Laboratories and small production rooms need to dry, cure and degas samples that heat alone would spoil or that trap air. They need a benchtop vacuum drying oven: a heated chamber that a separate pump empties, with a door that one person shuts by hand, without tools or adjustment. The user must be able to watch the samples, read the vacuum, shut off the pump, and let air or nitrogen back in slowly.

The oven stands indoors on a bench and may run for days. It meets air, water vapour and nitrogen, but no corrosive vapour, and never more than atmospheric pressure inside. If its temperature control fails, it must make itself safe and stay off until someone resets it.

It must fit what laboratories already have:

- pump and vent hoses of 6.35 mm bore
- spare gauges and valves with 1/4 NPT male threads (ASME B1.20.1), one gauge and two valves per oven
- one free KF25 port (ISO 2861) at the back
- a 6 mm glass thermometer, read without breaking the vacuum
- a 120 V, 60 Hz outlet, NEMA 5-15

| Item | Target or limit |
|---|---|
| Yearly volume | 400 |
| Chamber volume | at least 40 litres |
| Shelf | takes a 240 x 420 mm tray, 10 kg in all |
| Shelf temperature | 50 to 200 °C; 200 °C within 4 hours under vacuum |
| Shelf temperature after a control fault | below 250 °C |
| Pressure | 1 mbar absolute or lower, at any working temperature |
| View of the samples | at least 150 x 150 mm |
| Door opening | at least 110° |
| Current | at most 12 A |
| Size, door shut, without cord | at most 650 wide, 800 deep, 700 mm high |
| Mass | at most 80 kg |

---

## What the atmosphere does to a box

I design for full vacuum, 0.101 N/mm². On a door sealed along a 310 mm square that is 0.101 × 310² = 9.7 kN. The load holds the door shut, so the clamp only has to make the first seal. The same pressure bends every flat wall inward while the steel is hot. At 300 °C, 304 stainless keeps a proof strength of only about 110 MPa, roughly half its cold value.

The tray sets the proportions: narrow and deep. A bore 304.8 mm square and 511 mm deep holds 47.5 litres.

| Choice | Alternative | Why it loses |
|---|---|---|
| Square chamber | Round tube | At the same bore it holds 37 litres. At 320 mm it reaches 41, but trays lose height at their edges, and heaters, legs and ports need curved seats. |
| 4.76 mm wall with two hoops | Plain 6 mm wall | Corner stress 0.5 × 0.101 × 311² / 6² = 136 MPa, too much when hot. |
| | Plain 8 mm wall | 77 MPa, but about 11 kg heavier, which uses up the mass allowance. |
| Door on a central pivot in a yoke | Door fixed to its hinge | A hinge set 1 mm wrong moves the near gasket 0.9 mm, a quarter of the 3.5 mm that stands out of its groove. |
| Aluminium spreaders under the heaters | Heaters straight on the wall | 3.04 mm of aluminium leads about nine times as much heat sideways as 4.76 mm of stainless. |

## A thin chamber with hoops

Two hoops, 6.35 × 38 mm, divide the walls into bays 162 mm long. Wall stress falls to 0.5 × 0.101 × 162² / 4.76² = 59 MPa. A hoop with 60 mm of wall bends at about 53 MPa. The worst place I find in the walls is the rear corner, where the wall shares the 6.35 mm end plate's moment: about 340 N·mm per mm, or 6 × 340 / 4.76² = 90 MPa.

The chamber is two folded halves, an end plate, the hoops and a front collar, TIG-welded. Hoops and collar are split on a diagonal, so they close on the tube whatever its welded size. The rim is milled after welding to give the gasket one flat face.

## A door that finds the rim itself

A U-shaped yoke is hinged 196 mm left of the middle and bolted 196 mm right of it. The door hangs between its arms on an upright axis and swivels 2.8° each way, so it settles flat. Because the door sits halfway, it receives twice the bolt's force.

A knob turned hard, at 3 N·m, can pull 3000 / (0.2 × 6) = 2.5 kN in the M6 bolt. Each yoke arm then carries 1250 N × 196 mm = 245 N·m. On 25.4 × 9.53 mm bar with its pivot hole that is about 250 MPa, against 355 for S355. A small spring turns the latch edge inward, so the gasket can't hook inside the rim.

The hinge axis stands 51 mm in front of the cabinet, which lets the yoke swing 228°.

The gasket has a dovetail foot. Under vacuum it should squeeze about 1.7 mm and leave 1.8 mm between door and rim. The 12 mm tempered pane lies on a ledge that faces outward, so air presses it onto its seal. Its stress is 0.287 × 0.101 × 208² / 12² = 8.7 MPa.

## Heat in, and heat kept in

Two 300 W heaters in front, where the door loses heat, and two of 200 W behind make 1,000 W. The steel chamber weighs about 37 kg (tube 24, end 5, hoops, collar and legs 8). Heating it by 230 K takes 37 × 500 × 230 = 4.3 MJ, or 71 minutes before losses.

Glass wool fills a jacket 50 to 58 mm thick. It passes about 0.06 × 0.9 m² × 200 K / 0.055 m = 200 W. Metal paths are kept thin or broken:

- four legs, 16 mm thick, at about 13 W each
- 10 mm mica behind hinge and clamp
- glass tape and ceramic spacers at the door recess
- port necks with a 1.25 mm wall

Holes where the cabinet is screwed to the chamber are 3 to 4 mm oversize, for growth and welding errors.

The thermostat's bulb lies beside the right front heater and the cut-out's beside the left one. They guard the hottest wall, so the shelf runs cooler than the dial. A thermometer well ends 49 mm above the shelf's rear end and gives the user a reading near the samples.

## Pieces for 400 ovens a year

This volume suits laser, brake, lathe and mill. Only the door has a shape worth casting, and sand patterns suffice.

| Pieces | Material | Process and what it asks |
|---|---|---|
| Shell, control panel, door cover | steel DC01, 0.91 and 1.21 mm | laser, brake, powder; the shell's right side is welded on |
| Base | steel DC01, 1.52 mm | laser, brake, powder |
| Chamber, hoops, collar | stainless 304 | laser, brake, weld, passivate |
| Legs, posts, port stubs | stainless 304 | turned; room for weld beads |
| Spreaders; shelf | aluminium 1050; 5052 | laser, brake |
| Door frame | aluminium A356 | sand cast with draft, sealing faces milled |
| Yoke, hinge bracket | S355 bar | bent, welded, drilled |
| Saddles; clevis and pivot blocks | S235; S355 | milled |
| Valve bodies, barbs; stems | brass C360; stainless 303 | turned, milled |
| Gaskets | silicone | moulded |
| Hinge and clamp pads | mica sheet | cut |

I buy the heaters, thermostat, manual-reset cut-out, switch, lamp, fuse, cord, gauge, glass, wool, knobs, half couplings, KF25 blanking set and fasteners.

## Building from the chamber outward

1. Weld, passivate and leak-test the chamber.
2. Add shelf standards, spreaders, heaters, lower wool, pan and supports.
3. Fit out the base, set the chamber on it, and add the control panel.
4. Feed both bulbs up through hand holes in the base, wire, and close the holes.
5. Lower the lined shell and close the back.
6. Screw in valves and gauge; fit clips and shelf.
7. Hang the door in its yoke and fit the clamp.
8. Test earthing, vacuum and heating.

## Verdicts, and what I gave up

| Target | Verdict |
|---|---|
| 400 a year | met: no process needs a larger run |
| 40 litres | met: 47.5 |
| Tray 240 x 420 mm, 10 kg | tray met: shelf 277 x 476; load not shown: spread over the tray, it bends the side flanges at 50 MPa, which I must set against 5052's yield and creep strength at 200 °C before release |
| 50 to 200 °C | to be tested; estimate 211 °C on full dial |
| 200 °C in 4 hours | to be tested; estimate about 3 hours |
| Below 250 °C in a fault | to be tested; estimate 226 °C; the cut-out breaks the live wire and stays open until reset by hand |
| 1 mbar, hot | to be tested; hand-worked wall stresses up to 90 MPa, against 110 at 300 °C |
| View 150 mm square | met: 193 |
| Door 110° | met: 228° |
| 12 A | met: 1000 / 120 = 8.3 A |
| 650 x 800 x 700 mm | met: 556 x 714 x 594, valves open and knob slackened |
| 80 kg | to be tested; estimate 60 to 70 |
| Hoses, 1/4 NPT, KF25, NEMA 5-15 | met: two barbs, 7.6 mm over the teeth for the 6.35 mm bore, three threaded ports, rear flange, moulded plug |
| 6 mm thermometer | met: guide hole 7 mm, over a 9.5 mm well welded shut at its foot |
| Door shut by hand, without tools | one knob; first seal to be tested |
| Read vacuum, shut off pump, vent slowly | gauge and two needle valves, six turns from shut to open; venting rate to be tested |
| Runs for days | not shown: the gaskets' lasting set at 200 °C is to be tested |

The trade-offs are mine:

- The dial doesn't read shelf temperature.
- No metal stop limits the door gasket's squeeze.
- Brass and silicone rule out corrosive vapours.
- Reaching a heater means taking off door, clamp, valves, gauge, back and shell, then leak-testing again.

design.py (build123d, millimetres) builds the pieces and their assembly, and ends with product, the parts list, where each made piece names the folder of its shop programs. Its other words: bodies: what moves as one, the first standing still; joins: how the copies of a body hold; joints: a tree, each at 0 in the pose drawn; after: joints that move first; holds_by: the pair that keeps a setting, or hand, or load; lifts_off: kept on by its weight, or free to be pulled out; stops: copies that meet at the end of a range; springs: their two ends; cables: drawn only; order: each copy with the way it comes from, and how far; show: about six seconds of the product at work; comes_out: pulls right out; along: threaded on before the wire is fixed; carries: the load of its use; yearly: how many are made in a year; spec: the ratings, loads, sizes and flows of such a product; tools: tool points with their payload; harnesses: wires and cables with their ends, holds and runs, cut to length. Part 1 of 4:

FILE: design.py
"""Benchtop vacuum drying oven, 47 litres, 120 V, 1000 W.

The cabinet's front lies on y = 0 and the chamber's axis runs along y at x = 0, z = AXIS_Z.
Sizes whose names end in _UP are heights above that axis.
"""
import math

from build123d import *


# Stock
SKIN, SKIN_R = 0.91, 0.91  # 20 gauge sheet and its inside bend radius
COVER_T, COVER_R = 1.21, 1.21  # 18 gauge sheet and its inside bend radius
SHEET, SHEET_R = 1.52, 1.52  # 16 gauge sheet and its inside bend radius
NPT_D, NPT_CORE, NPT_L, NPT_PITCH, NPT_TAPER = 13.72, 11.1, 15, 1.411, 1 / 16  # 1/4 NPT to ASME B1.20.1
NPT_TIP_D, NPT_HEIGHT = 12.13, 0.8 * NPT_PITCH  # its pitch diameter at the pipe's end, and the thread's height
CLEAR = {3: 3.4, 4: 4.5, 5: 5.5, 6: 6.6, 8: 9}  # clearance holes
FLOAT = {4: 7, 5: 8.5, 6: 10, 8: 12}  # where the cabinet is screwed to the chamber: room for welding errors and growth with heat
PITCH = {3: 0.5, 4: 0.7, 5: 0.8, 6: 1, 8: 1.25}
NUT_H, THIN_NUT_H, SINK_D = 3.2, 2, 9  # M4: nuts, and the head of a screw to ISO 10642
PILOT = 3.3  # for 4.2 tapping screws
CLINCH_HOLE, WELD_NUT_HOLE, STANDOFF_D = 6.4, 6, 7.1  # for M5 clinch nuts, M4 weld nuts and M4 clinch standoffs
STUD_FOOT, STUD_FOOT_T = 12, 1  # head of a weld screw
BEAD = 6  # room beside a fillet weld
EDGE, POINT = 0.5, 0.6  # chamfer of turned ends, and the height of a drill's point over its radius

# Cabinet
CAB_W, CAB_D, CAB_H = 432, 592, 498
FOOT_D, FOOT_TIP_D, FOOT_H, FOOT_SEAT = 30, 25, 15, 4.2
FOOT_XY = [(x, y) for y in (45, CAB_D - 45) for x in (-194, 194)]
DECK_Z = FOOT_H + SHEET  # top of the base
TOP_Z = DECK_Z + CAB_H
AXIS_Z = TOP_Z - CAB_W / 2
OPENING, RECESS, LIP = 352, 30, 14  # the door's recess and the lip at its bottom
SEAM = 0.2  # gap at welded mitres
CORNER_WELD, CORNER_TAB = 33, 0.7  # the top corners are welded, not bent, beside the recess
FLANGE = 16  # rear and bottom flanges
SOLE_Y = ((50, 294), (334, CAB_D - 20))  # ends of the bottom flanges: the valves' ports pass between them
RELIEF = 1.5
FLANGE_X = CAB_W / 2 - 9
LIP_SCREW, LIP_SCREW_PITCH = 168.5, 120
LIP_ROW = (-LIP_SCREW_PITCH, 0, LIP_SCREW_PITCH)
SHELL_LIP_HOLES = [(s * LIP_SCREW, v) for s in (-1, 1) for v in LIP_ROW] + [(u, LIP_SCREW) for u in LIP_ROW]
PANEL_LIP_HOLES = [(u, -LIP_SCREW) for u in LIP_ROW]
BREAK_L, BREAK_W, BREAK_T = 320, 15, 5  # glass tape between the lip and the hot collar
LIP_SPACER_D, LIP_SPACER_BORE = 10, 6.4  # ceramic, in the tape's holes: the screws clamp through them
SOLE_HOLES = [(s * FLANGE_X, y) for s in (-1, 1) for y in (80, 220, 360, 500)]
BASE_INSET = 2.5
APRON_W, APRON_H = 396, 70  # the base's rear flange
APRON_HOLES = [(x, DECK_Z + APRON_H - 8 - AXIS_Z) for x in (-100, 100)]
REAR_HOLES = [(s * FLANGE_X, v) for s in (-1, 1) for v in (-200, -10, 180)] + [(0, FLANGE_X)]
BACK_INSET, BACK_LAP, BACK_PORT_D = 2.5, 16, 42
VENT_L, VENT_W, VENT_PITCH, VENT_COUNT = 50, 4, 12, 6
BASE_VENTS = [(x, CAB_D / 2) for x in (-90, 90)]
APRON_VENTS = (0, 60)
HATCH_W, HATCH_L, HATCH_R, HATCH_LAP = 118, 90, 8, (12, 8)  # hand holes in the base under the bulb pockets, and their covers' lap
HATCH_XY = [(x, 201) for x in (-129, 129)]
HATCH_HOLES = [(x, y) for x in (-65, 65) for y in (-35, 35)]
SHELL_PORT_D, SHELL_WELL_D = 26, 20  # the hot chamber moves its well 1.5 to the back
ROSE_D, ROSE_T, ROSE_HOLE = 35, 0.91, 21  # trim discs, stuck on round the valves and the gauge

# Chamber
BORE, WALL, WALL_R = 304.8, 4.76, 6
HALF = BORE / 2 + WALL
RIM_Y, CHAMBER_DEPTH = 24, 511
RIM_STOCK, RIM_R = 1.5, 1  # milled off the welded chamber, so that the gasket meets one flat face with round edges
SEAM_X = 125  # the two halves meet near opposite corners, in seams that are dressed flush
END_T = 6.35
END_Y = RIM_Y + CHAMBER_DEPTH
REAR_Y = END_Y + END_T
COLLAR_T, COLLAR_H, COLLAR_R = 6.35, 24, 8
COLLAR_Y = RECESS + SKIN + BREAK_T + COLLAR_T  # its rear face
RIB_T, RIB_H = 6.35, 38  # hoops against the air's pressure
SLIP = 0.15  # round a tube that is welded into a wall
SLING_D, SLING_SPAN = 12, 190
BAY = (REAR_Y - COLLAR_Y - 2 * RIB_T) / 3
BAY_Y = [COLLAR_Y + BAY / 2 + k * (BAY + RIB_T) for k in range(3)]
RIB_Y = [y + (BAY + RIB_T) / 2 for y in BAY_Y[:2]]
STILE_X = (CAB_W + OPENING) / 4
HINGE_EAR_X, HINGE_EAR_W, CLAMP_EAR_X, CLAMP_EAR_W = 209, 256, 212, 130  # the collar's ears behind hinge and clamp
PAD_T, PAD_W, PAD_L = 10, 26, 35  # mica between the front frame and the hot posts and anchor
POST_D, POST_L, POST_THREAD = 20, RECESS + BREAK_T - PAD_T, 17
ANCHOR_W, ANCHOR_H, ANCHOR_THREAD = 32, 20, 14
LEG_D, LEG_H, LEG_THREAD, LEG_X, LEG_Y = 16, 50, 14, 108, (80, 500)
LEG_WASHER_D, LEG_WASHER_T = 17, 3
STUB_D, STUB_BORE, STUB_COLLAR_D, STUB_COLLAR_T, STUB_RAMP, STUB_SOCKET = 19, 16.5, 22, 1.5, 2.5, 3
COUPLING_D, COUPLING_L, COUPLING_THREAD = 19, 17.5, 16  # half coupling to ASME B16.11
PORT_SUNK, NPT_TIGHT = 4, 10  # the couplings' mouths under the cabinet's faces, and a pipe thread's usual depth when tight
PORT_END = CAB_W / 2 - PORT_SUNK
STUB_L = PORT_END - COUPLING_L - BORE / 2
VALVE_Y, VALVE_UP = 314, 4
GAUGE_Y = 87
WELL_Y, WELL_D, WELL_WALL, WELL_UP, WELL_PROUD = 516, 12.7, 1.6, 18, 11  # thermometer well
WELL_PLUG_T, WELL_SPIGOT = 2, 9.2
CAP_D, CAP_H, CAP_EDGE, CAP_HOLE, CAP_MOUTH = 26, 18, 1, 7, 12
CAP_SOCKET, CAP_BORE = WELL_PROUD + 1, 13
KF_D, KF_RIM, KF_RECESS_D, KF_RECESS, KF_TUBE, KF_BORE, KF_WEB = 40, 3, 26.2, 2.5, 28, 24, 3.9  # KF25
KF_SLOPE = math.tan(math.radians(15))
KF_Y = CAB_D + 20
KF_CLAMP_D, KF_CLAMP_BORE, KF_CLAMP_W, KF_CLAMP_GRIP, KF_HINGE_X, KF_BOLT_X = 55, 32, 16, 4.97, -31.5, 35.5
SUPPORT_L, SUPPORT_W = 396, 30
PAN_Z = AXIS_Z - HALF - LEG_H  # top of the pan that carries the wool over the wiring bay
PAN_LIP, PAN_FLANGE, PAN_GROMMET_D = 24, 10, 19
SUPPORT_H = PAN_Z - COVER_T - DECK_Z
SUPPORT_SCREW_X = (-180, -60, 60, 180)
AIRWAY_X, AIRWAY_W, AIRWAY_H, AIRWAY_R = 52, 60, 44, 8  # windows in the supports air the bay behind the controls
GROMMET_HOLE, GROMMET_BORE, GROMMET_D, CAPILLARY_HOLE, CAPILLARY_GROMMET_D = 16, 11, 21, 8, 10.5
TRUNK_H = 18  # where the wires pass the supports

# Shelf
STANDARD_L, STANDARD_W, STANDARD_Y = 258, 25, (88, 470)
SLEEVE_D, SLEEVE_L = 8, 10  # spacers behind the standards
STANDARD_H = STUD_FOOT_T + SLEEVE_L + COVER_T
STANDARD_STUD_UP = (-108, 108)
CLIP_WIRE, CLIP_REACH, CLIP_DROP, CLIP_R = 2.5, 30, 30, 4
CLIP_HOOK, CLIP_KNEE, CLIP_SPREAD = 8, 4.5, 2  # behind the standard, and the degrees that the loose clip stands wider
CLIP_LEVELS = (-45, 6, 57)
CLIP_UP = CLIP_LEVELS[::2]
CLIP_HOLE, CLIP_SLOT_L, CLIP_SLOT_DROP = 3, 5, CLIP_DROP + 0.5
SHELF_W, SHELF_L, SHELF_H, SHELF_Y = 277, 476, 13, 50
SHELF_UP = CLIP_UP[0] + CLIP_WIRE / 2 + SHELF_H
SHELF_HOLE, SHELF_PITCH, SHELF_COUNT = 11, (25.4, 28), (10, 16)
SHELF_FRONT_W, SHELF_MITRE = 245, 9.5  # the front flange stops short of the corners
SHELF_BACK_W, SHELF_LEAD = 210, 3  # the rear flange passes between the clips, and the side flanges ride up on them
SHELF_SIDE_L = SHELF_L - 2 * (SHEET + SHEET_R + RELIEF)
SHELF_STOP_L, SHELF_STOP_H = 12, 6  # lugs at the side flanges' rear ends
SHELF_RANGE = (SHELF_Y + SHELF_L - END_Y, SHELF_Y + (SHELF_L + SHELF_SIDE_L) / 2 - SHELF_STOP_L - STANDARD_Y[1] - CLIP_WIRE / 2)

# Door: heights run outward from the frame's inner face
DOOR, DOOR_R, DOOR_FRONT_Y = 333, 8, -30
WINDOW, WINDOW_R = 193, 5
DRAFT = 2
DOOR_FLANGE_H, DOOR_PLATE, DOOR_PLATE_H = 14, 328, 21
GROOVE_OUT, GROOVE_OUT_R, GROOVE_IN, GROOVE_IN_R, GROOVE_DEPTH, GASKET_H = 324, 7, 295, 3, 6, 9.5
GASKET_GRIP = 0.3  # on each flank of the groove and each edge of the glass
DOVETAIL, GASKET_R = 14, 1  # the groove's flanks lean over the gasket's foot
UNDERCUT = GROOVE_DEPTH * math.tan(math.radians(DOVETAIL))
DISH, DISH_DEPTH, DISH_DRAFT, CAST_R = 288, 11, 8, 3
DOOR_OPENING, OPENING_R, OPENING_BEVEL = 198, 5, 68
CAST_STOCK = 3  # on the faces that are milled
SEAT, SEAT_R, SEAT_H, CURB, CURB_H = 228, 9, 26, 252, 45  # the glass's pocket and the wall round it
GLASS, GLASS_T, GLASS_R = 220, 12, 5
BED_T, BED_SQUEEZE, BED_H = 6.5, 1, 16  # window gasket
LAND_OUT, LAND_IN, LAND_H = 214, 202, 1.5  # its raised sealing land
GLASS_H = SEAT_H + BED_T - BED_SQUEEZE
CUSHION_T, CUSHION_PLAY = 1.5, 0.5
RETAINER, RETAINER_OPENING, RETAINER_T, RETAINER_PLAY = 260, 202, 4.76, 1
RETAINER_HOLES = [p for a in (-120, 120) for b in (-65, 65) for p in ((a, b), (b, a))]
COVER_SCREW_UP, SPACER_L = 157, 25
COVER_H = SEAT_H + SPACER_L + COVER_T
COVER_DEPTH = 37
DOOR_Y = DOOR_FRONT_Y + COVER_H
BLOCK_W, BLOCK_T, BLOCK_R, BLOCK_UP, BLOCK_FRONT_Y = 25.4, 12.7, 2, 127, -69.5
BLOCK_PAD_W, BLOCK_STEP_W, BLOCK_SCREW_X, BLOCK_SCREW_H = 44, 52, 6.5, 37
DOOR_THREAD = 10

# Yoke and hinge
BAR_W, YOKE_T, YOKE_R, YOKE_UP, YOKE_TAIL, YOKE_END_X = 25.4, 9.53, 16, 152.5, 12, 185
HINGE_X, HINGE_Y = -STILE_X, -51
BRACKET_T, BRACKET_R, BRACKET_BOLT_UP = 7.94, 12, (-93, 93)
DOUBLER_L, DOUBLER_T = 280, 4.76  # behind the bracket
BRACKET_FRONT_Y = -DOUBLER_T - BRACKET_T
BOLT_WASHER_D, BOLT_WASHER_T = 20, 1.6
THRUST_D, THRUST_T, HINGE_PLAY = 20, 1.52, 0.5
BRACKET_UP = YOKE_UP + THRUST_T + HINGE_PLAY + BRACKET_T
HINGE_PIN_D, HINGE_EYE_D, HINGE_HEAD_D, HINGE_HEAD_H, HINGE_HEAD_EDGE = 9, 10, 13, 2, 1
PIVOT_D, PIVOT_BORE, PIVOT_GRIP = 8, 8.2, 29.5
PIN_HEAD, PIN_LAND, PIN_TAIL = 1, 0.3, 1.5  # a pin's sunk head stands out by its cone's height; its rim, and the end beyond the circlip
PIN_SINK = PIN_HEAD + PIN_LAND
CIRCLIP = {6: (5.7, 0.7, 2.7, 1.3, 1.5), 8: (7.6, 0.8, 3.2, 1.5, 1.8)}  # DIN 471: groove, thickness, lugs, back and gap
SHIM_D, SHIM_T = 14, 0.5  # carries the door on the lower saddle
PRESS, RUN, LOOSE_RUN = 0.03, 0.1, 0.15  # interference and running play on a diameter
SADDLE_W, SADDLE_H, SADDLE_SLOT, SADDLE_NOSE, SADDLE_EDGE, SADDLE_SCREW_L = 22, 15, 10, 5, 1, 8
YOKE_MID_UP = YOKE_UP - YOKE_T / 2
YOKE_SWING, DOOR_SWIVEL = 228, 2.8
SPRING_X, SPRING_D, SPRING_WIRE, SPRING_COILS, SPRING_FREE = 110, 6, 0.6, 14, 32  # turns the door's latch edge inward
SPRING_POCKET_D, SPRING_POCKET, SPRING_STUD_D = 6.5, 12, 3
SPRING_L = DOOR_FRONT_Y - HINGE_Y - BAR_W / 2 + SPRING_POCKET

# Clamp
CLEVIS_W, CLEVIS_H, CLEVIS_L, CLEVIS_GAP, CLEVIS_CORNER = 36, 26, 26, 20.5, 2
CLEVIS_BACK = 5
CLEVIS_SCREW_X, CLEVIS_PIN_Y, CLEVIS_PIN_D = 11, -17, 6
BARREL_D, BARREL_L, BARREL_BORE = 20, 20, CLEVIS_PIN_D + RUN
CLEVIS_GRIP = CLEVIS_H + 0.3
BOLT_D, BOLT_START, BOLT_L, BOLT_ROOT_THREAD, BOLT_THREAD, BOLT_EDGE = 6, 3.5, 66, 11, 34, 0.7
LUG_L, LUG_H, LUG_T, LUG_SLOT = 22, 25, 7.94, 8
LUG_FRONT_Y = -58
KNOB_SPAN, KNOB_ARM_W, KNOB_ARM_H, KNOB_HUB_D, KNOB_H = 52, 9, 13, 18, 28
KNOB_BUSH_D, KNOB_BUSH_H = 14, 2
KNOB_WASHER_D, KNOB_WASHER_T = 18, 1.6
KNOB_FREE, KNOB_OFF, BOLT_SWING = 4 * 360, 27 * 360, 106

# Needle valves: heights run outward from the cabinet's side
VALVE_SQUARE, VALVE_BLOCK_H, VALVE_NECK_D, VALVE_NECK_H = 16, 21, 15, 27
VALVE_FOOT_H = 6  # the square stands off, so that the taper can go three turns deeper to seal and to point the barb
VALVE_SHANK, VALVE_INLET, VALVE_INLET_H, ORIFICE, VALVE_SEAT_H = PORT_SUNK + NPT_TIGHT, 6, 2, 4, 6
VALVE_ROOM_D, STEM_THREAD_D, FINE_PITCH, VALVE_THREAD_H = 7, 8, 1, 15
BONNET_D, BONNET_H = 12, 35
THREAD_EDGE, UNDERCUT_W, BONNET_UNDERCUT_D, GLAND_UNDERCUT_D = 0.7, 2, 10.6, 12.2  # start and end of the fine threads
PACKING_D, PACKING_H, PACKING_WASHER_T, PACKING_L, FOLLOWER_L = 9, 30, 1, 3, 2.5
FOLLOWER_H = PACKING_H + PACKING_WASHER_T + PACKING_L
GLAND_AF, GLAND_L, GLAND_WALL = 15, 8.5, 1.5
STEM_D, STEM_HOLE, STEM_TIP_D, STEM_CONE, STEM_THREAD, STEM_END = 5, 5.1, 3, 3, (16, 24), 55
STEM_FLAT, STEM_FLAT_L = 0.5, 6.35
WHEEL_D, WHEEL_T, WHEEL_EDGE, WHEEL_HUB_D, WHEEL_BLEND, WHEEL_H, WHEEL_L, WHEEL_SCREW_H = 30, 6, 1.2, 13, 2, 42, 14, 3.5
WHEEL_FLUTES, WHEEL_FLUTE_D, WHEEL_FLUTE = 8, 8, 1.5
WHEEL_FLUTE_X = (WHEEL_D + WHEEL_FLUTE_D) / 2 - WHEEL_FLUTE
BARB_H, BARB_D, BARB_ROOT, BARB_BORE, BARB_L, BARB_NECK, BARB_NECK_D, BARB_COLLAR_D = 11, 7.6, 6.4, 4.5, 15, 4, 7, 10  # for 1/4 inch hose
BARB_SOCKET_D, BARB_SOCKET, BARB_SPIGOT = 8, 3.5, 3
VALVE_LIFT = 360 * (PACKING_H - STEM_THREAD[1]) / FINE_PITCH

# Gauge: heights run up from the thread's shoulder
GAUGE_D, GAUGE_BEZEL_D, GAUGE_DIAL_D, GAUGE_H = 67, 70, 62, 44
GAUGE_FRONT, GAUGE_BACK, GAUGE_DIAL_AT, GAUGE_SQUARE, GAUGE_THREAD = 17, 11, 12, 14, 13
GAUGE_SWEEP, GAUGE_TICKS = 270, 31

# Controls
PANEL_GAP = 0.4
PANEL_SOLE_Y = 9
PANEL_SOLE_HOLES = [(x, PANEL_SOLE_Y) for x in (-140, 0, 140)]
OVERLAY_W, OVERLAY_H, OVERLAY_T = 346, 82, 0.25
CONTROL_Z = DECK_Z + 51.5
SWITCH_X, SWITCH_RIM, SWITCH_CUT, SWITCH_DEPTH, SWITCH_TILT = 23, (32, 25, 2.2), (30.2, 22.2), 17, 8
SWITCH_TABS = [(0, -5.5), (0, 5.5), (10, -5.5), (10, 5.5)]
TAB_W, TAB_T, TAB_L = 6.3, 0.8, 9  # push-on tabs
LAMP_X, LAMP_Z, LAMP_D, LAMP_LENS_D, LAMP_L = 54, CONTROL_Z - 3, 8, 11, 28
LAMP_TAB_X, LAMP_TAB_W = 2.5, 4.8
DIAL_X, DIAL_D, DIAL_SKIRT_H, DIAL_GRIP_D, DIAL_H, DIAL_GAP, DIAL_SCREW_H = 128, 50, 6, 25, 23, 1, 15
DIAL_SWEEP, DIAL_TICKS = 270, 10
STAT_BODY, STAT_SPAN, STAT_HOLE, STAT_THREAD, STAT_TAB_X, STAT_TAB_DEPTH = (44, 36, 30), 28, 10, 6.5, 10, 21
SPINDLE_D, SPINDLE_FLAT, SPINDLE_L = 6, 4.6, 22
RESET_D, RESET_H = 9, 9  # the cap over the limiter's reset button stands out at the back

# Heating
SPREADER_W, SPREADER_T, SPREADER_GAP, SPREADER_HOLE = 132, 3.04, 3, 16
WING_X, WING_NOTCH, WING_BRACE_X = 22, 32, 50  # the spreaders' wings on roof and floor, cut back for the legs
HEATER_L, HEATER_W, HEATER_T, HEATER_WATTS = 267, 38, 8, (300, 200)  # the front pair also makes up for the door's loss
HEATER_Y = [y + s * (RIB_T / 2 + BEAD + SPREADER_W / 2) for y, s in zip(RIB_Y, (-1, 1))]
WING_Y = [y + s * WING_NOTCH / 2 for y, s in zip(HEATER_Y, (1, -1))]
HEATER_POST_UP, HEATER_POST_X, HEATER_POST_H, HEATER_BUSH_D, HEATER_BUSH_H = -122, 10, 15, 12, 6
HEATER_RING_H = HEATER_T + HEATER_BUSH_H + NUT_H  # each ring terminal is clamped between two nuts
BRACE_L, BRACE_W, BRACE_SPAN, BRACE_UP, BRACE_STUD_L = 70, 20, 52, (-75, 75), 25
DISC_D, DISC_BORE, DISC_T, DISC_FREE, DISC_H = 10, 5.2, 0.5, 0.75, 0.56  # springs under the braces' nuts
HEATED = HALF + SPREADER_T  # from the axis to the faces that the heaters lie on
BULB_D, BULB_L, BULB_EDGE = 5, 65, 1
POCKET_D, POCKET_WALL, POCKET_FLAT, POCKET_OFFSET = 6, 0.4, 8, 33  # tubes for the bulbs, behind the front heaters
POCKET_X, POCKET_Y, POCKET_MOUTH_Z = HEATED + POCKET_D / 2, HEATER_Y[0] + POCKET_OFFSET, PAN_Z - 6
POCKET_NECK, POCKET_HOLE = 1.2 * POCKET_D, 9  # from the round to the flat, and the hole in the pan
POCKET_L = AXIS_Z + BULB_L / 2 - BULB_EDGE - 2 * RUN + POCKET_NECK + POCKET_FLAT - POCKET_MOUTH_Z  # the bulb's nose seats in the neck
BULB_CLIP_UP, BULB_CLIP_T, BULB_CLIP_GRIP, BULB_STUD_FOOT, BULB_STUD_HOLE = 25, 0.6, 0.2, 5.5, 6.5
CAPILLARY_D, CAPILLARY_R, CAPILLARY_LEAD = 2.5, 8, 10  # over its glass-fibre sleeve
COIL_PITCH, THERMOSTAT_COIL, LIMITER_COIL = 4, (5, 20), (3, 18.5)  # turns and radius of the spare tube
CAPILLARY_CLIP_X, CAPILLARY_CLIP_T, STANDOFF_L = 138, 0.4, 20
BOND_X, BOND_UP = -25, -135  # the chamber's earth stud
WOOL_T, WOOL_POCKET, WOOL_GROOVE, WOOL_CHUTE, WOOL_HEATER_ROOM, WOOL_GAP = 50, 30, 12.7, 44, (104, 280), 0.25
WOOL_BRACE_ROOM, WOOL_SLIT = (130, 80), 2
WOOL_RIB_ROOM = RIB_H + 1
WOOL_L, JACKET = REAR_Y - COLLAR_Y - WOOL_GAP, CAB_W / 2 - SKIN - HALF  # the wool fills the jacket out to the shell

# Mains inlet and wiring
INLET_Z = DECK_Z + 28
CORD_X, CORD_D, CORD_HOLE, CORD_FLATS, CORD_TAIL = 120, 8, 14, 12.6, 10.8
FUSE_X, FUSE_HOLE, FUSE_FLATS, FUSE_L, FUSE_TAB_X = -65, 12.7, 12, 32, 4
TERMINAL_XY, TERMINAL_SIZE, TERMINAL_SPAN, TERMINAL_PITCH, TERMINAL_FOOT, TERMINAL_WIRE_H = (55, 548), (22, 26, 18), 42, 12, 4, 9
EARTH_XY = [(165, 525), (-25, 575), (-100, 42), (-168, 577), (15, 577)]  # for the cord, and for the bonds of chamber, control panel, shell and back panel
PANEL_STUD_XY, SHELL_STUD_XY = (-162, PANEL_SOLE_Y), (-FLANGE_X, 562)  # in the bottom flanges
BACK_STUD_X, BACK_STUD_UP = 110, -205.5
RING_T, TOOTHED_T = 0.8, 0.5  # a ring terminal and its lock washer
CLIP_D, CLIP_T, CLIP_W, CLIP_OFFSET = 6, 1.2, 10, 11
TRUNK_Y, SPLICE_Y, BRANCH_X, BRANCH_Y = (220, 290, 360), (180, 400), 110, (135, 442)
RISER_X, RISER_H = 176, 45  # clips on the supports hold the heaters' leads under the wool's channels
RISER_XY = [(x, y) for x in (-RISER_X, RISER_X) for y in (107, 473)]  # where they pass the pan
CAPILLARY_X, CAPILLARY_Z = DIAL_X - 2 * CAPILLARY_LEAD, PAN_Z - STANDOFF_L - CAPILLARY_CLIP_T - CAPILLARY_D / 2
PLUG_AT, PLUG_L = (-60, CAB_D + 75, 13.5), 46

UP = (Align.CENTER, Align.CENTER, Align.MIN)
DOWN = (Align.CENTER, Align.CENTER, Align.MAX)
X, Y, Z = Vector(1, 0, 0), Vector(0, 1, 0), Vector(0, 0, 1)
SIDES = (-1, 1)


# Sketches and places that several pieces share

def folded(points, thick, radius):
    """Section of bent stock: one face runs through the points, and the metal lies to its left."""
    path = [Vector(*p) for p in points]
    left = [(b - a).normalized().rotate(Axis.Z, 90) for a, b in zip(path, path[1:])]
    mitres = [left[0], *((a + b) / (1 + a.dot(b)) for a, b in zip(left, left[1:])), left[-1]]
    back = [p + m * thick for p, m in zip(path, mitres)]
    section = Face(Wire.make_polygon(path + back[::-1]))
    for p, q, a, b in zip(path[1:], back[1:], left, left[1:]):
        outer, inner = (p, q) if a.cross(b).Z > 0 else (q, p)
        for corner, r in ((outer, radius + thick), (inner, radius)):
            section = section.fillet_2d(r, [section.vertices().sort_by_distance(corner)[0]])
    return section


def channel(width, height, thick, radius):
    """Section of a U whose back lies on the x axis."""
    return folded([(-width / 2, height), (-width / 2, 0), (width / 2, 0), (width / 2, height)], thick, radius)


def half_section(*points):
    """Radii and heights of a round piece, to revolve about z."""
    return Face(Wire.make_polygon([(r, 0, z) for r, z in points]))


def tapped(d, depth, pitch=None):
    """The room of a blind tapped hole that runs down from z = 0, with its run-out and drill point."""
    pitch = pitch or PITCH[d]
    core, floor = round(d - pitch, 1) / 2, -depth - 3 * pitch
    return Solid.revolve(half_section((0, 0), (d / 2, 0), (d / 2, -depth), (core, -depth), (core, floor), (0, floor - POINT * core)), 360, Axis.Z)


def square_ring(outer, outer_r, inner, inner_r):
    with BuildSketch() as ring:
        RectangleRounded(outer, outer, outer_r)
        RectangleRounded(inner, inner, inner_r, mode=Mode.SUBTRACT)
    return ring.sketch


def hexagon(across_flats):
    with BuildSketch() as flats:
        RegularPolygon(across_flats / 2, 6, major_radius=False)
    return flats.sketch


def hexagon_chamfer(across_flats, height, way):
    """Radii and heights of the cone that breaks a hexagon's corners, from the end at that height upward (1) or downward (-1)."""
    r = across_flats / 2 - 0.1
    return [(r, height), (1.25 * r, height + way * 0.15 * r)]


def hexagon_chamfers(across_flats, low, high):
    return Solid.revolve(half_section((0, low), *hexagon_chamfer(across_flats, low, 1), *hexagon_chamfer(across_flats, high, -1)[::-1], (0, high)), 360, Axis.Z)


def chamfered_end(d, height, way, edge=EDGE):
    """Radii and heights of a round piece's end, from its face at that height upward (1) or downward (-1)."""
    return [(d / 2 - edge, height), (d / 2, height + way * edge)]


def double_d(d, across_flats):
    with BuildSketch() as hole:
        Circle(d / 2)
        Rectangle(d, across_flats, mode=Mode.INTERSECT)
    return hole.sketch


def bent_path(points, radius):
    """Centre line of a wire through the points, with a bend at each."""
    path = [Vector(p) for p in points]
    edges, last = [], path[0]
    for a, b, c in zip(path, path[1:], path[2:]):
        into, out = (b - a).normalized(), (c - b).normalized()
        setback = radius * math.tan(math.radians(into.get_angle(out)) / 2)
        edges += [Edge.make_line(last, b - into * setback), Edge.make_tangent_arc(b - into * setback, into, b + out * setback)]
        last = b + out * setback
    return Wire([*edges, Edge.make_line(last, path[-1])])


def place(x, y, z, z_dir=Z, x_dir=None):
    return Plane((x, y, z), x_dir=x_dir or (Y if z_dir.X else X), z_dir=z_dir).location


def front(y, x=0, up=0):
    """Faces the user: the piece's x runs right, its y up."""
    return place(x, y, AXIS_Z + up, -Y)


def rear(y, x=0, up=0):
    """Faces the back: the piece's y runs up."""
    return place(x, y, AXIS_Z + up, Y, -X)


def flank(side, x, y, up=0, way=1):
    """Faces outward on the left (-1) or right (1), or inward with way = -1: the piece's y runs up."""
    return place(side * x, y, AXIS_Z + up, X * side * way, Y * side * way)


# Cabinet

# The shell's two pieces have their origin on the chamber's axis at the front.
# The right side is welded on under the corner, as so deep a U doesn't clear the brake's ram

SHELL_HALF, SHELL_BEND = CAB_W / 2, SKIN + SKIN_R
SHELL_FLAT, SHELL_BOTTOM = SHELL_HALF - SHELL_BEND, SHELL_HALF - CAB_H
CORNER_L = CAB_D - SHELL_BEND - RELIEF - CORNER_WELD


def shell_section():
    """Lip, recess, front frame, wall and rear flange."""
    w, o = SHELL_HALF, OPENING / 2
    return folded([(o - LIP, RECESS), (o, RECESS), (o, 0), (w, 0), (w, CAB_D), (w - FLANGE, CAB_D)], SKIN, SKIN_R)


def shell_side():
    w, o, bend, flat, bottom = SHELL_HALF, OPENING / 2, SHELL_BEND, SHELL_FLAT, SHELL_BOTTOM
    with BuildPart() as side:
        extrude(shell_section(), CAB_H, both=True)
        with BuildSketch(Plane.XZ):
            Polygon((SEAM, 0), (SEAM, bottom), (w, bottom), (w, flat), (flat + SEAM, flat), align=None)
        extrude(amount=-CAB_D, mode=Mode.INTERSECT)
        with BuildSketch(Plane.XZ.offset(-bend)):  # edge of the corner weld
            with Locations((w - SKIN / 2, flat)):
                Rectangle(SKIN, 2 * CORNER_TAB)
        extrude(amount=bend + RELIEF - CORNER_WELD)
        sole = folded([(w - FLANGE, bottom), (w, bottom), (w, bottom + 2 * bend)], SKIN, SKIN_R)
        for start, end in SOLE_Y:
            with Locations((w, (start + end) / 2, bottom)):
                Box(2 * bend, end - start + 2 * RELIEF, bend + 1, align=UP, mode=Mode.SUBTRACT)
            extrude(Plane.XZ.offset(-start) * sole, end - start, dir=Y)
        with BuildSketch(Plane.XZ.offset(SKIN_R - RECESS)):  # the lip ends in a mitre at the sill
            Polygon((SEAM, 0), (SEAM, bottom), (o + bend, bottom), (o + bend, SEAM - o), (o, SEAM - o), align=None)
        extrude(amount=-LIP, mode=Mode.SUBTRACT)
    return side.part


def shell_cuts():
    w, o = SHELL_HALF, OPENING / 2
    with BuildPart() as cuts:
        with BuildSketch(Plane.XZ.offset(-SKIN)):  # the recess's walls end square
            with Locations(*[(s * (o + SKIN - SEAM), o + SKIN - SEAM) for s in SIDES]):
                Rectangle(2 * SKIN, 2 * SKIN)
        extrude(amount=-RECESS)
        with BuildSketch(Plane.XZ.offset(-RECESS)):
            with Locations(*SHELL_LIP_HOLES):
                Circle(FLOAT[4] / 2)
        with BuildSketch(Plane.XZ):
            with Locations(*[(HINGE_X, up) for up in BRACKET_BOLT_UP]):
                Circle(FLOAT[8] / 2)
            with Locations(*[(STILE_X + s * CLEVIS_SCREW_X, 0) for s in SIDES]):
                Circle(FLOAT[5] / 2)
        with BuildSketch(Plane.XZ.offset(SKIN - CAB_D)):
            with Locations(*REAR_HOLES):
                Circle(WELD_NUT_HOLE / 2)
        with BuildSketch(Plane.XY.offset(w)):
            with Locations((0, GAUGE_Y)):
                Circle(SHELL_PORT_D / 2)
            with Locations((0, WELL_Y)):
                Circle(SHELL_WELL_D / 2)
        with BuildSketch(Plane.XY.offset(SHELL_BOTTOM + SKIN)):
            with Locations(*SOLE_HOLES):
                Circle(WELD_NUT_HOLE / 2)
        with BuildSketch(Plane.YZ.offset(w), Plane.YZ.offset(SKIN - w)):
            with Locations((VALVE_Y, VALVE_UP)):
                Circle(SHELL_PORT_D / 2)
        extrude(amount=-SKIN)
    return cuts.part


def make_shell():
    """Top and left side with their part of the front frame, welded at the mitre."""
    w, bend, flat = SHELL_HALF, SHELL_BEND, SHELL_FLAT
    with BuildPart() as shell:
        extrude(Rot(0, -90, 0) * shell_section(), w, both=True)
        with BuildSketch(Plane.XZ):
            Polygon((0, SEAM), (flat, flat + SEAM), (flat, w), (-flat, w), (-flat, flat + SEAM), align=None)
        extrude(amount=-CAB_D, mode=Mode.INTERSECT)
        with BuildSketch(Plane.XZ.offset(-bend)):  # edges of the corner welds
            with Locations(*[(s * flat, w - SKIN / 2) for s in SIDES]):
                Rectangle(2 * CORNER_TAB, SKIN)
        extrude(amount=bend + RELIEF - CORNER_WELD)
        corners = folded([(w, w - FLANGE), (w, w), (-w, w), (-w, w - FLANGE)], SKIN, SKIN_R)
        extrude(Plane.XZ.offset(-CORNER_WELD) * corners, CORNER_L, dir=Y)
        add(shell_side().mirror(Plane.YZ))
        add(shell_cuts(), mode=Mode.SUBTRACT)
    return shell.part


def make_shell_side():
    with BuildPart() as side:
        add(shell_side())
        with Locations((SHELL_HALF, CORNER_WELD + CORNER_L / 2, SHELL_HALF)):  # takes the top's flange
            Box(2 * SHELL_BEND, CORNER_L + 2 * SEAM, 2 * FLANGE, mode=Mode.SUBTRACT)
        add(shell_cuts(), mode=Mode.SUBTRACT)
    return side.part


def make_control_panel():
    """Closes the front under the door and forms the recess's sill. Origin: the middle of its lower front edge."""
    sill, row, end = AXIS_Z - OPENING / 2 - DECK_Z, CONTROL_Z - DECK_Z, OPENING / 2 - PANEL_GAP
    section = folded([(RECESS, sill + LIP), (RECESS, sill), (0, sill), (0, 0), (FLANGE, 0)], SKIN, SKIN_R)
    with BuildPart() as panel:
        extrude(Plane.YZ * section, end, both=True)
        with BuildSketch(Plane.XZ):
            Polygon((-end, 0), (end, 0), (end, sill), (end - LIP, sill + LIP), (LIP - end, sill + LIP), (-end, sill), align=None)
        extrude(amount=-2 * RECESS, mode=Mode.INTERSECT)
        with BuildSketch(Plane.XZ):
            with Locations((SWITCH_X, row)):
                Rectangle(*SWITCH_CUT, rotation=90)
            with Locations((LAMP_X, LAMP_Z - DECK_Z)):
                Circle(LAMP_D / 2)
            with Locations((DIAL_X, row)):
                Circle(STAT_HOLE / 2)
                with GridLocations(0, STAT_SPAN, 1, 2):
                    Circle(CLEAR[4] / 2)
        with BuildSketch(Plane.XZ.offset(-RECESS)):
            with Locations(*[(x, AXIS_Z - DECK_Z + up) for x, up in PANEL_LIP_HOLES]):
                Circle(FLOAT[4] / 2)
        with BuildSketch(Plane.XY.offset(SKIN)):
            with Locations(*PANEL_SOLE_HOLES):
                Circle(WELD_NUT_HOLE / 2)
        extrude(amount=-SKIN, mode=Mode.SUBTRACT)
    return panel.part


def make_overlay():
    with BuildPart() as overlay:
        with BuildSketch():
            RectangleRounded(OVERLAY_W, OVERLAY_H, 3)
            with Locations((SWITCH_X, 0)):
                Rectangle(SWITCH_RIM[1] + PANEL_GAP, SWITCH_RIM[0] + PANEL_GAP, mode=Mode.SUBTRACT)
            with Locations((LAMP_X, LAMP_Z - CONTROL_Z)):
                Circle((LAMP_LENS_D + PANEL_GAP) / 2, mode=Mode.SUBTRACT)
            with Locations((DIAL_X, 0)):
                SlotCenterToCenter(STAT_SPAN, STAT_HOLE + 1, rotation=90, mode=Mode.SUBTRACT)
        extrude(amount=OVERLAY_T)
    return overlay.part


SUPPORT_HOLES = [(x, y) for y in LEG_Y for x in SUPPORT_SCREW_X]
TRUNK_CLIPS = [Pos(0, y, DECK_Z) for y in TRUNK_Y]
BRANCH_CLIPS = [place(s * BRANCH_X, y, DECK_Z, Z, way) for s in SIDES for y, way in zip(BRANCH_Y, (Y, -Y))]
CLIP_STUDS = [tuple((clip * Pos(CLIP_OFFSET, 0)).position)[:2] for clip in TRUNK_CLIPS + BRANCH_CLIPS]
TERMINAL_STUDS = [(TERMINAL_XY[0], TERMINAL_XY[1] + s * TERMINAL_SPAN / 2) for s in SIDES]
DECK_STUDS = CLIP_STUDS + TERMINAL_STUDS
RISER_STUDS = [(s * (RISER_X - CLIP_OFFSET), RISER_H) for s in SIDES]


def make_base():
    """Floor of the wiring bay; its rear flange takes the cord, the fuse and the limiter. Origin: its underside, below the cabinet's front."""
    bend, inlet = SHEET + SHEET_R, INLET_Z - FOOT_H
    with BuildPart() as base:
        with BuildSketch():
            with Locations((0, BASE_INSET)):
                RectangleRounded(CAB_W - 2 * BASE_INSET, CAB_D - BASE_INSET - bend - RELIEF, 3, align=(Align.CENTER, Align.MIN))
        extrude(amount=SHEET)
        apron = folded([(CAB_D - FLANGE, 0), (CAB_D, 0), (CAB_D, SHEET + APRON_H)], SHEET, SHEET_R)
        extrude(Plane.YZ * apron, APRON_W / 2, both=True)
        with BuildSketch():
            with Locations(*SOLE_HOLES, *PANEL_SOLE_HOLES, *SUPPORT_HOLES):
                Circle(CLEAR[4] / 2)
            with Locations(*FOOT_XY):
                Circle(CLINCH_HOLE / 2)
            with Locations(*DECK_STUDS, *EARTH_XY):
                Circle(2)
            with Locations(*HATCH_XY):
                RectangleRounded(HATCH_W, HATCH_L, HATCH_R)
                with Locations(*HATCH_HOLES):
                    Circle(PILOT / 2)
            with Locations(*BASE_VENTS):
                with GridLocations(0, VENT_PITCH, 1, VENT_COUNT):
                    SlotOverall(VENT_L, VENT_W)
        with BuildSketch(Plane.XZ.offset(-CAB_D)):
            with Locations((CORD_X, inlet)):
                add(double_d(CORD_HOLE, CORD_FLATS))
            with Locations((FUSE_X, inlet)):
                add(double_d(FUSE_HOLE, FUSE_FLATS))
            with Locations((-DIAL_X, inlet)):
                Circle(STAT_HOLE / 2)
                with GridLocations(0, STAT_SPAN, 1, 2):
                    Circle(CLEAR[4] / 2)
            with Locations(*[(x, inlet) for x in APRON_VENTS]):
                with GridLocations(0, VENT_PITCH, 1, VENT_COUNT // 2):
                    SlotOverall(VENT_L, VENT_W)
            with Locations(*[(x, AXIS_Z - FOOT_H + up) for x, up in APRON_HOLES]):
                Circle(PILOT / 2)
        extrude(amount=SHEET, mode=Mode.SUBTRACT)
    return base.part


def make_base_cover():
    """Left bare, so that its screws earth it."""
    with BuildPart() as cover:
        with BuildSketch():
            RectangleRounded(HATCH_W + 2 * HATCH_LAP[0], HATCH_L + 2 * HATCH_LAP[1], HATCH_R)
        extrude(amount=COVER_T)
        with Locations(*HATCH_HOLES):
            Hole(CLEAR[4] / 2)
    return cover.part


def make_back_panel():
    """Origin: the chamber's axis."""
    top, bottom = CAB_W / 2 - BACK_INSET, DECK_Z + APRON_H - BACK_LAP - AXIS_Z
    with BuildPart() as panel:
        with BuildSketch():
            with Locations((0, (top + bottom) / 2)):
                RectangleRounded(2 * top, top - bottom, 3)
            Circle(BACK_PORT_D / 2, mode=Mode.SUBTRACT)
            with Locations(*REAR_HOLES, *APRON_HOLES):
                Circle(CLEAR[4] / 2, mode=Mode.SUBTRACT)
            with Locations((-BACK_STUD_X, BACK_STUD_UP)):
                Circle(2, mode=Mode.SUBTRACT)
        extrude(amount=COVER_T)
    return panel.part


def make_support():
    """Channel across the base that carries two of the chamber's legs."""
    half = SUPPORT_W / 2
    section = folded([(-half, 0), (half, 0), (half, SUPPORT_H), (-half, SUPPORT_H)], SHEET, SHEET_R)
    with BuildPart() as support:
        extrude(Plane.YZ * section, SUPPORT_L / 2, both=True)
        with BuildSketch():
            with Locations(*[(x, 0) for x in SUPPORT_SCREW_X]):
                Circle(PILOT / 2)
        with BuildSketch(Plane.XY.offset(SUPPORT_H - SHEET)):
            with GridLocations(2 * LEG_X, 0, 2, 1):
                Circle(FLOAT[6] / 2)
        with BuildSketch(Plane.XZ.offset(-half)):
            with Locations((0, TRUNK_H)):
                Circle(GROMMET_HOLE / 2)
            with Locations((CAPILLARY_X, CAPILLARY_Z - DECK_Z)):
                Circle(CAPILLARY_HOLE / 2)
            with Locations(*RISER_STUDS):
                Circle(2)
            with Locations(*[(s * AIRWAY_X, SUPPORT_H / 2) for s in SIDES]):
                RectangleRounded(AIRWAY_W, AIRWAY_H, AIRWAY_R)
        extrude(amount=SHEET, mode=Mode.SUBTRACT)
    return support.part


STANDOFF_XY = [(s * CAPILLARY_CLIP_X, POCKET_Y + CLIP_OFFSET) for s in SIDES]


def make_insulation_pan():
    """Ceiling of the wiring bay, clamped between legs and supports: the wool lies on it. Origin: its top, below the cabinet's front."""
    half, start = SUPPORT_L / 2, COLLAR_Y + WOOL_GAP - COVER_T - COVER_R
    body = folded([(start, PAN_LIP - COVER_T), (start, -COVER_T), (REAR_Y, -COVER_T)], COVER_T, COVER_R)
    sides = folded([(half, -PAN_FLANGE), (half, 0), (-half, 0), (-half, -PAN_FLANGE)], COVER_T, COVER_R)
    with BuildPart() as pan:
        extrude(Plane.YZ * body, half - COVER_T - COVER_R - RELIEF, both=True)
        extrude(Plane.XZ.offset(-sum(LEG_Y) / 2) * sides, (LEG_Y[1] - LEG_Y[0] - SUPPORT_W) / 2 - 2 * RELIEF, both=True)
        with BuildSketch():
            with Locations(*[(s * LEG_X, y) for s in SIDES for y in LEG_Y]):
                Circle(FLOAT[6] / 2)
            with Locations(*RISER_XY):
                Circle(GROMMET_HOLE / 2)
            with Locations(*[(s * POCKET_X, POCKET_Y) for s in SIDES]):
                Circle(POCKET_HOLE / 2)
            with Locations(*STANDOFF_XY):
                Circle(STANDOFF_D / 2)
        extrude(amount=-COVER_T, mode=Mode.SUBTRACT)
    return pan.part


def make_heat_break():
    """Stuck behind the lip, it keeps the chamber's heat out of the front frame."""
    with BuildPart() as tape:
        Box(BREAK_L, BREAK_W, BREAK_T, align=DOWN)
        with Locations(*[(x, 0) for x in LIP_ROW]):
            Hole(LIP_SPACER_D / 2)
    return tape.part


def make_post_pad():
    """Mica laminate: the hinge's bolt clamps through it, and the post's heat stays behind it."""
    return washer(FLOAT[8], PAD_W, PAD_T)


def make_anchor_pad():
    """The same behind the clevis."""
    with BuildPart() as pad:
        with BuildSketch():
            RectangleRounded(PAD_L, PAD_W, 2)
            with GridLocations(PAD_L, 0, 2, 1):
                SlotCenterToCenter(PAD_L - 2 * CLEVIS_SCREW_X, FLOAT[5], mode=Mode.SUBTRACT)
        extrude(amount=PAD_T)
    return pad.part


def make_trim_disc():
    with BuildPart() as disc:
        Cylinder(ROSE_D / 2, ROSE_T, align=UP)
        Hole(ROSE_HOLE / 2)
    return disc.part


# Chamber

def chamber_half(side, stock=0):
    """A side wall with the floor (left) or the roof (right). Origin: the chamber's axis at the rim."""
    corners = [(SEAM_X, -HALF), (HALF, -HALF), (HALF, HALF), (-SEAM_X, HALF)]
    section = folded([(side * x, side * z) for x, z in corners], WALL, WALL_R)
    with BuildPart() as half:
        extrude(Plane.XZ.offset(stock) * section, stock + CHAMBER_DEPTH, dir=Y)
        if not stock:
            fillet(half.edges().group_by(Axis.Y)[0].sort_by(SortBy.LENGTH)[2:], RIM_R)
        with BuildSketch(Plane.YZ):
            with Locations((VALVE_Y - RIM_Y, VALVE_UP)):
                Circle(STUB_D / 2 + SLIP)
        extrude(amount=side * HALF, mode=Mode.SUBTRACT)
    return half.part


def make_chamber_left_half(stock=0):
    return chamber_half(-1, stock)


def make_chamber_right_half(stock=0):
    with BuildPart() as half:
        add(chamber_half(1, stock))
        with BuildSketch(Plane.XY.offset(HALF)):
            with Locations((0, GAUGE_Y - RIM_Y)):
                Circle(STUB_D / 2 + SLIP)
            with Locations((0, WELL_Y - RIM_Y)):
                Circle(WELL_D / 2 + SLIP)
        extrude(amount=-WALL, mode=Mode.SUBTRACT)
    return half.part


def make_chamber_end():
    with BuildPart() as end:
        with BuildSketch():
            RectangleRounded(2 * HALF, 2 * HALF, WALL_R + WALL)
            Circle(KF_TUBE / 2 + SLIP, mode=Mode.SUBTRACT)
        extrude(amount=END_T)
    return end.part


def hoop_mitre(side):
    """The diagonal on which a hoop's halves meet: it is bevelled, welded right through and dressed flush."""
    return Plane((0, 0, 0), z_dir=(X + Y) * side)


def make_rib():
    """Half a hoop, laid on over a corner, so that it fits whatever the welded tube's size. The chamber is lifted by the holes, which lie where the hoop bends least."""
    with BuildPart() as rib:
        extrude(square_ring(2 * (HALF + RIB_H), RIB_H, 2 * HALF, WALL_R), RIB_T)
        split(bisect_by=hoop_mitre(1))
        with Locations((0, HALF + RIB_H / 2)):
            with GridLocations(SLING_SPAN, 0, 2, 1):
                Hole(SLING_D / 2)
    return rib.part


def collar_half(side):
    """Stiffens the rim, takes the lip's screws and carries the hinge (-1) or the clamp (1) on its ear."""
    with BuildPart() as collar:
        with BuildSketch() as outline:
            Rectangle(2 * (HALF + COLLAR_H), 2 * (HALF + COLLAR_H))
            Rectangle(HINGE_EAR_X, HINGE_EAR_W, align=(Align.MAX, Align.CENTER))
            Rectangle(CLAMP_EAR_X, CLAMP_EAR_W, align=(Align.MIN, Align.CENTER))
            fillet(outline.vertices(), COLLAR_R)
            RectangleRounded(2 * HALF, 2 * HALF, COLLAR_R, mode=Mode.SUBTRACT)
        extrude(amount=COLLAR_T)
        with Locations(*SHELL_LIP_HOLES, *PANEL_LIP_HOLES):
            Hole(2)  # M4
        split(bisect_by=hoop_mitre(side))
    return collar.part


def make_hinge_collar():
    return collar_half(-1)


def make_clamp_collar():
    return collar_half(1)


def make_hinge_post():
    with BuildPart() as post:
        Cylinder(POST_D / 2, POST_L, align=DOWN)
        chamfer(post.edges().group_by(Axis.Z)[-1], EDGE)
        add(tapped(8, POST_THREAD), mode=Mode.SUBTRACT)
    return post.part


def make_clamp_anchor():
    with BuildPart() as anchor:
        Box(ANCHOR_W, ANCHOR_H, POST_L, align=DOWN)
        with GridLocations(2 * CLEVIS_SCREW_X, 0, 2, 1):
            add(tapped(5, ANCHOR_THREAD), mode=Mode.SUBTRACT)
    return anchor.part


def make_leg():
    with BuildPart() as leg:
        Cylinder(LEG_D / 2, LEG_H, align=DOWN)
        chamfer(leg.edges().group_by(Axis.Z)[-1], EDGE)
        add(tapped(6, LEG_THREAD), mode=Mode.SUBTRACT)
    return leg.part


STUB_SEAT = WALL - STUB_L
STUB_NECK = [(STUB_COLLAR_D / 2, -STUB_COLLAR_T), (STUB_D / 2, -STUB_COLLAR_T - STUB_RAMP), (STUB_D / 2, STUB_SEAT + STUB_COLLAR_T + STUB_RAMP), (STUB_COLLAR_D / 2, STUB_SEAT + STUB_COLLAR_T)]
STUB_CUP = [((COUPLING_D + SLIP) / 2, STUB_SOCKET), ((COUPLING_D + SLIP) / 2, 0), (STUB_BORE / 2, 0)]

def make_port_stub():
    """Shouldered nipple: its collar seats on the chamber, its spigot is welded inside, and the coupling is welded into its socket.
    The wide, thin neck bears 69 N m, or 540 N on the valve's wheel, and leads little heat out. Origin: the socket's floor."""
    with BuildPart() as stub:
        revolve(half_section((STUB_COLLAR_D / 2, STUB_SOCKET), *STUB_NECK, (STUB_COLLAR_D / 2, STUB_SEAT), (STUB_D / 2, STUB_SEAT), (STUB_D / 2, -STUB_L), (STUB_BORE / 2, -STUB_L), *STUB_CUP[::-1]))
    return stub.part


def make_port_coupling():
    """Weld fitting with a 1/4 NPT thread. Origin: its mouth."""
    with BuildPart() as coupling:
        Cylinder(COUPLING_D / 2, COUPLING_L, align=DOWN)
        chamfer(coupling.edges().group_by(Axis.Z)[-1], EDGE)
        CounterBoreHole(NPT_CORE / 2, NPT_D / 2, COUPLING_THREAD)
    return coupling.part


KF_BACK = KF_RIM + KF_SLOPE * (KF_D - KF_TUBE) / 2
KF_FACE = [(KF_RECESS_D / 2, -KF_RECESS), (KF_RECESS_D / 2, 0), (KF_D / 2, 0), (KF_D / 2, -KF_RIM), (KF_TUBE / 2, -KF_BACK)]


def make_rear_port():
    """KF25 flange to ISO 2861 on a weld tube. Origin: the sealing face."""
    with BuildPart() as port:
        revolve(half_section((KF_BORE / 2, -KF_RECESS), *KF_FACE, (KF_TUBE / 2, END_Y - KF_Y), (KF_BORE / 2, END_Y - KF_Y)))
    return port.part


WELL_L = CAB_W / 2 + WELL_PROUD - WELL_UP - WELL_PLUG_T


def make_well_tube():
    with BuildPart() as tube:
        Cylinder(WELL_D / 2, WELL_L, align=UP)
        Hole(WELL_D / 2 - WELL_WALL)
    return tube.part


def make_well_plug():
    with BuildPart() as plug:
        Cylinder(WELL_D / 2, WELL_PLUG_T, align=DOWN)
        chamfer(plug.edges().group_by(Axis.Z)[0], EDGE)
        Cylinder(WELL_SPIGOT / 2, WELL_PLUG_T, align=UP)
    return plug.part


def make_well_cap():
    """Lies over the well's mouth and guides a glass thermometer."""
    with BuildPart() as cap:
        Cylinder(CAP_D / 2, CAP_H, align=UP)
        chamfer(cap.edges().group_by(Axis.Z)[-1], CAP_EDGE)
        with Locations(-Plane.XY):
            CounterSinkHole(CAP_BORE / 2, CAP_BORE / 2 + EDGE, CAP_SOCKET, 90)
        with Locations((0, 0, CAP_H)):
            CounterSinkHole(CAP_HOLE / 2, CAP_MOUTH / 2, counter_sink_angle=90)
    return cap.part


def make_heat_spreader():
    """Angle of pure aluminium under half a heater: it leads the heat round the corner to the middle of roof or floor. Origin: the chamber's axis."""
    section = folded([(HEATED, SPREADER_GAP / 2), (HEATED, HEATED), (WING_X, HEATED)], SPREADER_T, WALL_R + WALL)
    with BuildPart() as spreader:
        extrude(Plane.XZ * section, SPREADER_W / 2, both=True)
        with BuildSketch(Plane.YZ.offset(HALF)):
            with Locations(*[(s * BRACE_SPAN / 2, BRACE_UP[1]) for s in SIDES]):
                Circle(SPREADER_HOLE / 2)
            with Locations((POCKET_OFFSET + CLIP_OFFSET, BULB_CLIP_UP)):
                Circle(BULB_STUD_HOLE / 2)
        with BuildSketch(Plane.XY.offset(HALF)):  # the wing slides in past the leg and its brace's studs
            with Locations((0, -SPREADER_W / 2)):
                RectangleRounded(2 * (LEG_X + BEAD) + LEG_D, 2 * WING_NOTCH, BEAD)
            with Locations(*[(0, (WING_NOTCH + s * BRACE_SPAN) / 2) for s in SIDES]):
                SlotCenterToCenter(2 * WING_BRACE_X, SPREADER_HOLE)
        extrude(amount=SPREADER_T, mode=Mode.SUBTRACT)
    return spreader.part


def make_mirrored_spreader():
    with BuildPart() as spreader:
        add(make_heat_spreader())
        mirror(about=Plane.XZ, mode=Mode.REPLACE)
    return spreader.part


def make_heater_brace():
    with BuildPart() as brace:
        with BuildSketch():
            RectangleRounded(BRACE_L, BRACE_W, 3)
        extrude(amount=WALL)
        with GridLocations(BRACE_SPAN, 0, 2, 1):
            Hole(CLEAR[5] / 2)
    return brace.part


def make_bulb_pocket():
    """Clamped on the spreaders beside a front heater. The bulb slides in from the wiring bay, up to the flattened end. Origin: the mouth."""
    flat = (math.pi * (POCKET_D - POCKET_WALL) / 2 + POCKET_WALL, 2 * POCKET_WALL)
    with BuildPart() as pocket:
        with BuildSketch(Plane.XY.offset(POCKET_L - POCKET_FLAT)):
            SlotOverall(*flat)
        extrude(amount=POCKET_FLAT)
        for inset, mode in ((0, Mode.ADD), (POCKET_WALL, Mode.SUBTRACT)):
            Cylinder(POCKET_D / 2 - inset, POCKET_L - POCKET_FLAT - POCKET_NECK, align=UP, mode=mode)
            with BuildSketch(Plane.XY.offset(POCKET_L - POCKET_FLAT - POCKET_NECK)):
                Circle(POCKET_D / 2 - inset)
            with BuildSketch(Plane.XY.offset(POCKET_L - POCKET_FLAT)):
                SlotOverall(*[max(side - 2 * inset, RUN) for side in flat])
            loft(mode=mode)
    return pocket.part


# Insulation: slabs of glass wool, with channels for ribs, heaters and wires
# Each has its inner face on z = 0, and its origin opposite the middle of the wall that it covers.

WOOL_Y = REAR_Y - WOOL_L / 2


def make_right_insulation():
    """Lines the shell's side and goes down over the chamber with it, so its channels are open below. x runs to the back."""
    low, (room_w, room_h) = HALF + WOOL_T, WOOL_HEATER_ROOM
    with BuildPart() as slab:
        with Locations((0, (JACKET - WOOL_T) / 2)):
            Box(WOOL_L, low + HALF + JACKET, JACKET - SPREADER_T, align=UP)
        fillet(slab.edges().filter_by(Axis.X).group_by(Axis.Z)[-1], 2 * SKIN_R)
        with BuildSketch():
            with Locations(*[(y - WOOL_Y, HALF + WOOL_RIB_ROOM) for y in RIB_Y]):
                Rectangle(WOOL_GROOVE, CAB_H, align=(Align.CENTER, Align.MAX))
        extrude(amount=WOOL_RIB_ROOM - SPREADER_T, mode=Mode.SUBTRACT)
        with BuildSketch():
            with Locations(*[(y - WOOL_Y, -low) for y in HEATER_Y]):
                RectangleRounded(room_w, room_h + 2 * low, WOOL_GROOVE)
        extrude(amount=WOOL_POCKET, mode=Mode.SUBTRACT)
        with BuildSketch():  # a slit that closes behind the valve's port
            with Locations((VALVE_Y - WOOL_Y, VALVE_UP)):
                Circle(STUB_COLLAR_D / 2 + WOOL_GAP)
                Rectangle(WOOL_SLIT, CAB_H, align=(Align.CENTER, Align.MAX))
        extrude(amount=JACKET, mode=Mode.SUBTRACT)
    return slab.part


def make_left_insulation():
    with BuildPart() as slab:
        add(make_right_insulation())
        mirror(about=Plane.YZ, mode=Mode.REPLACE)
    return slab.part
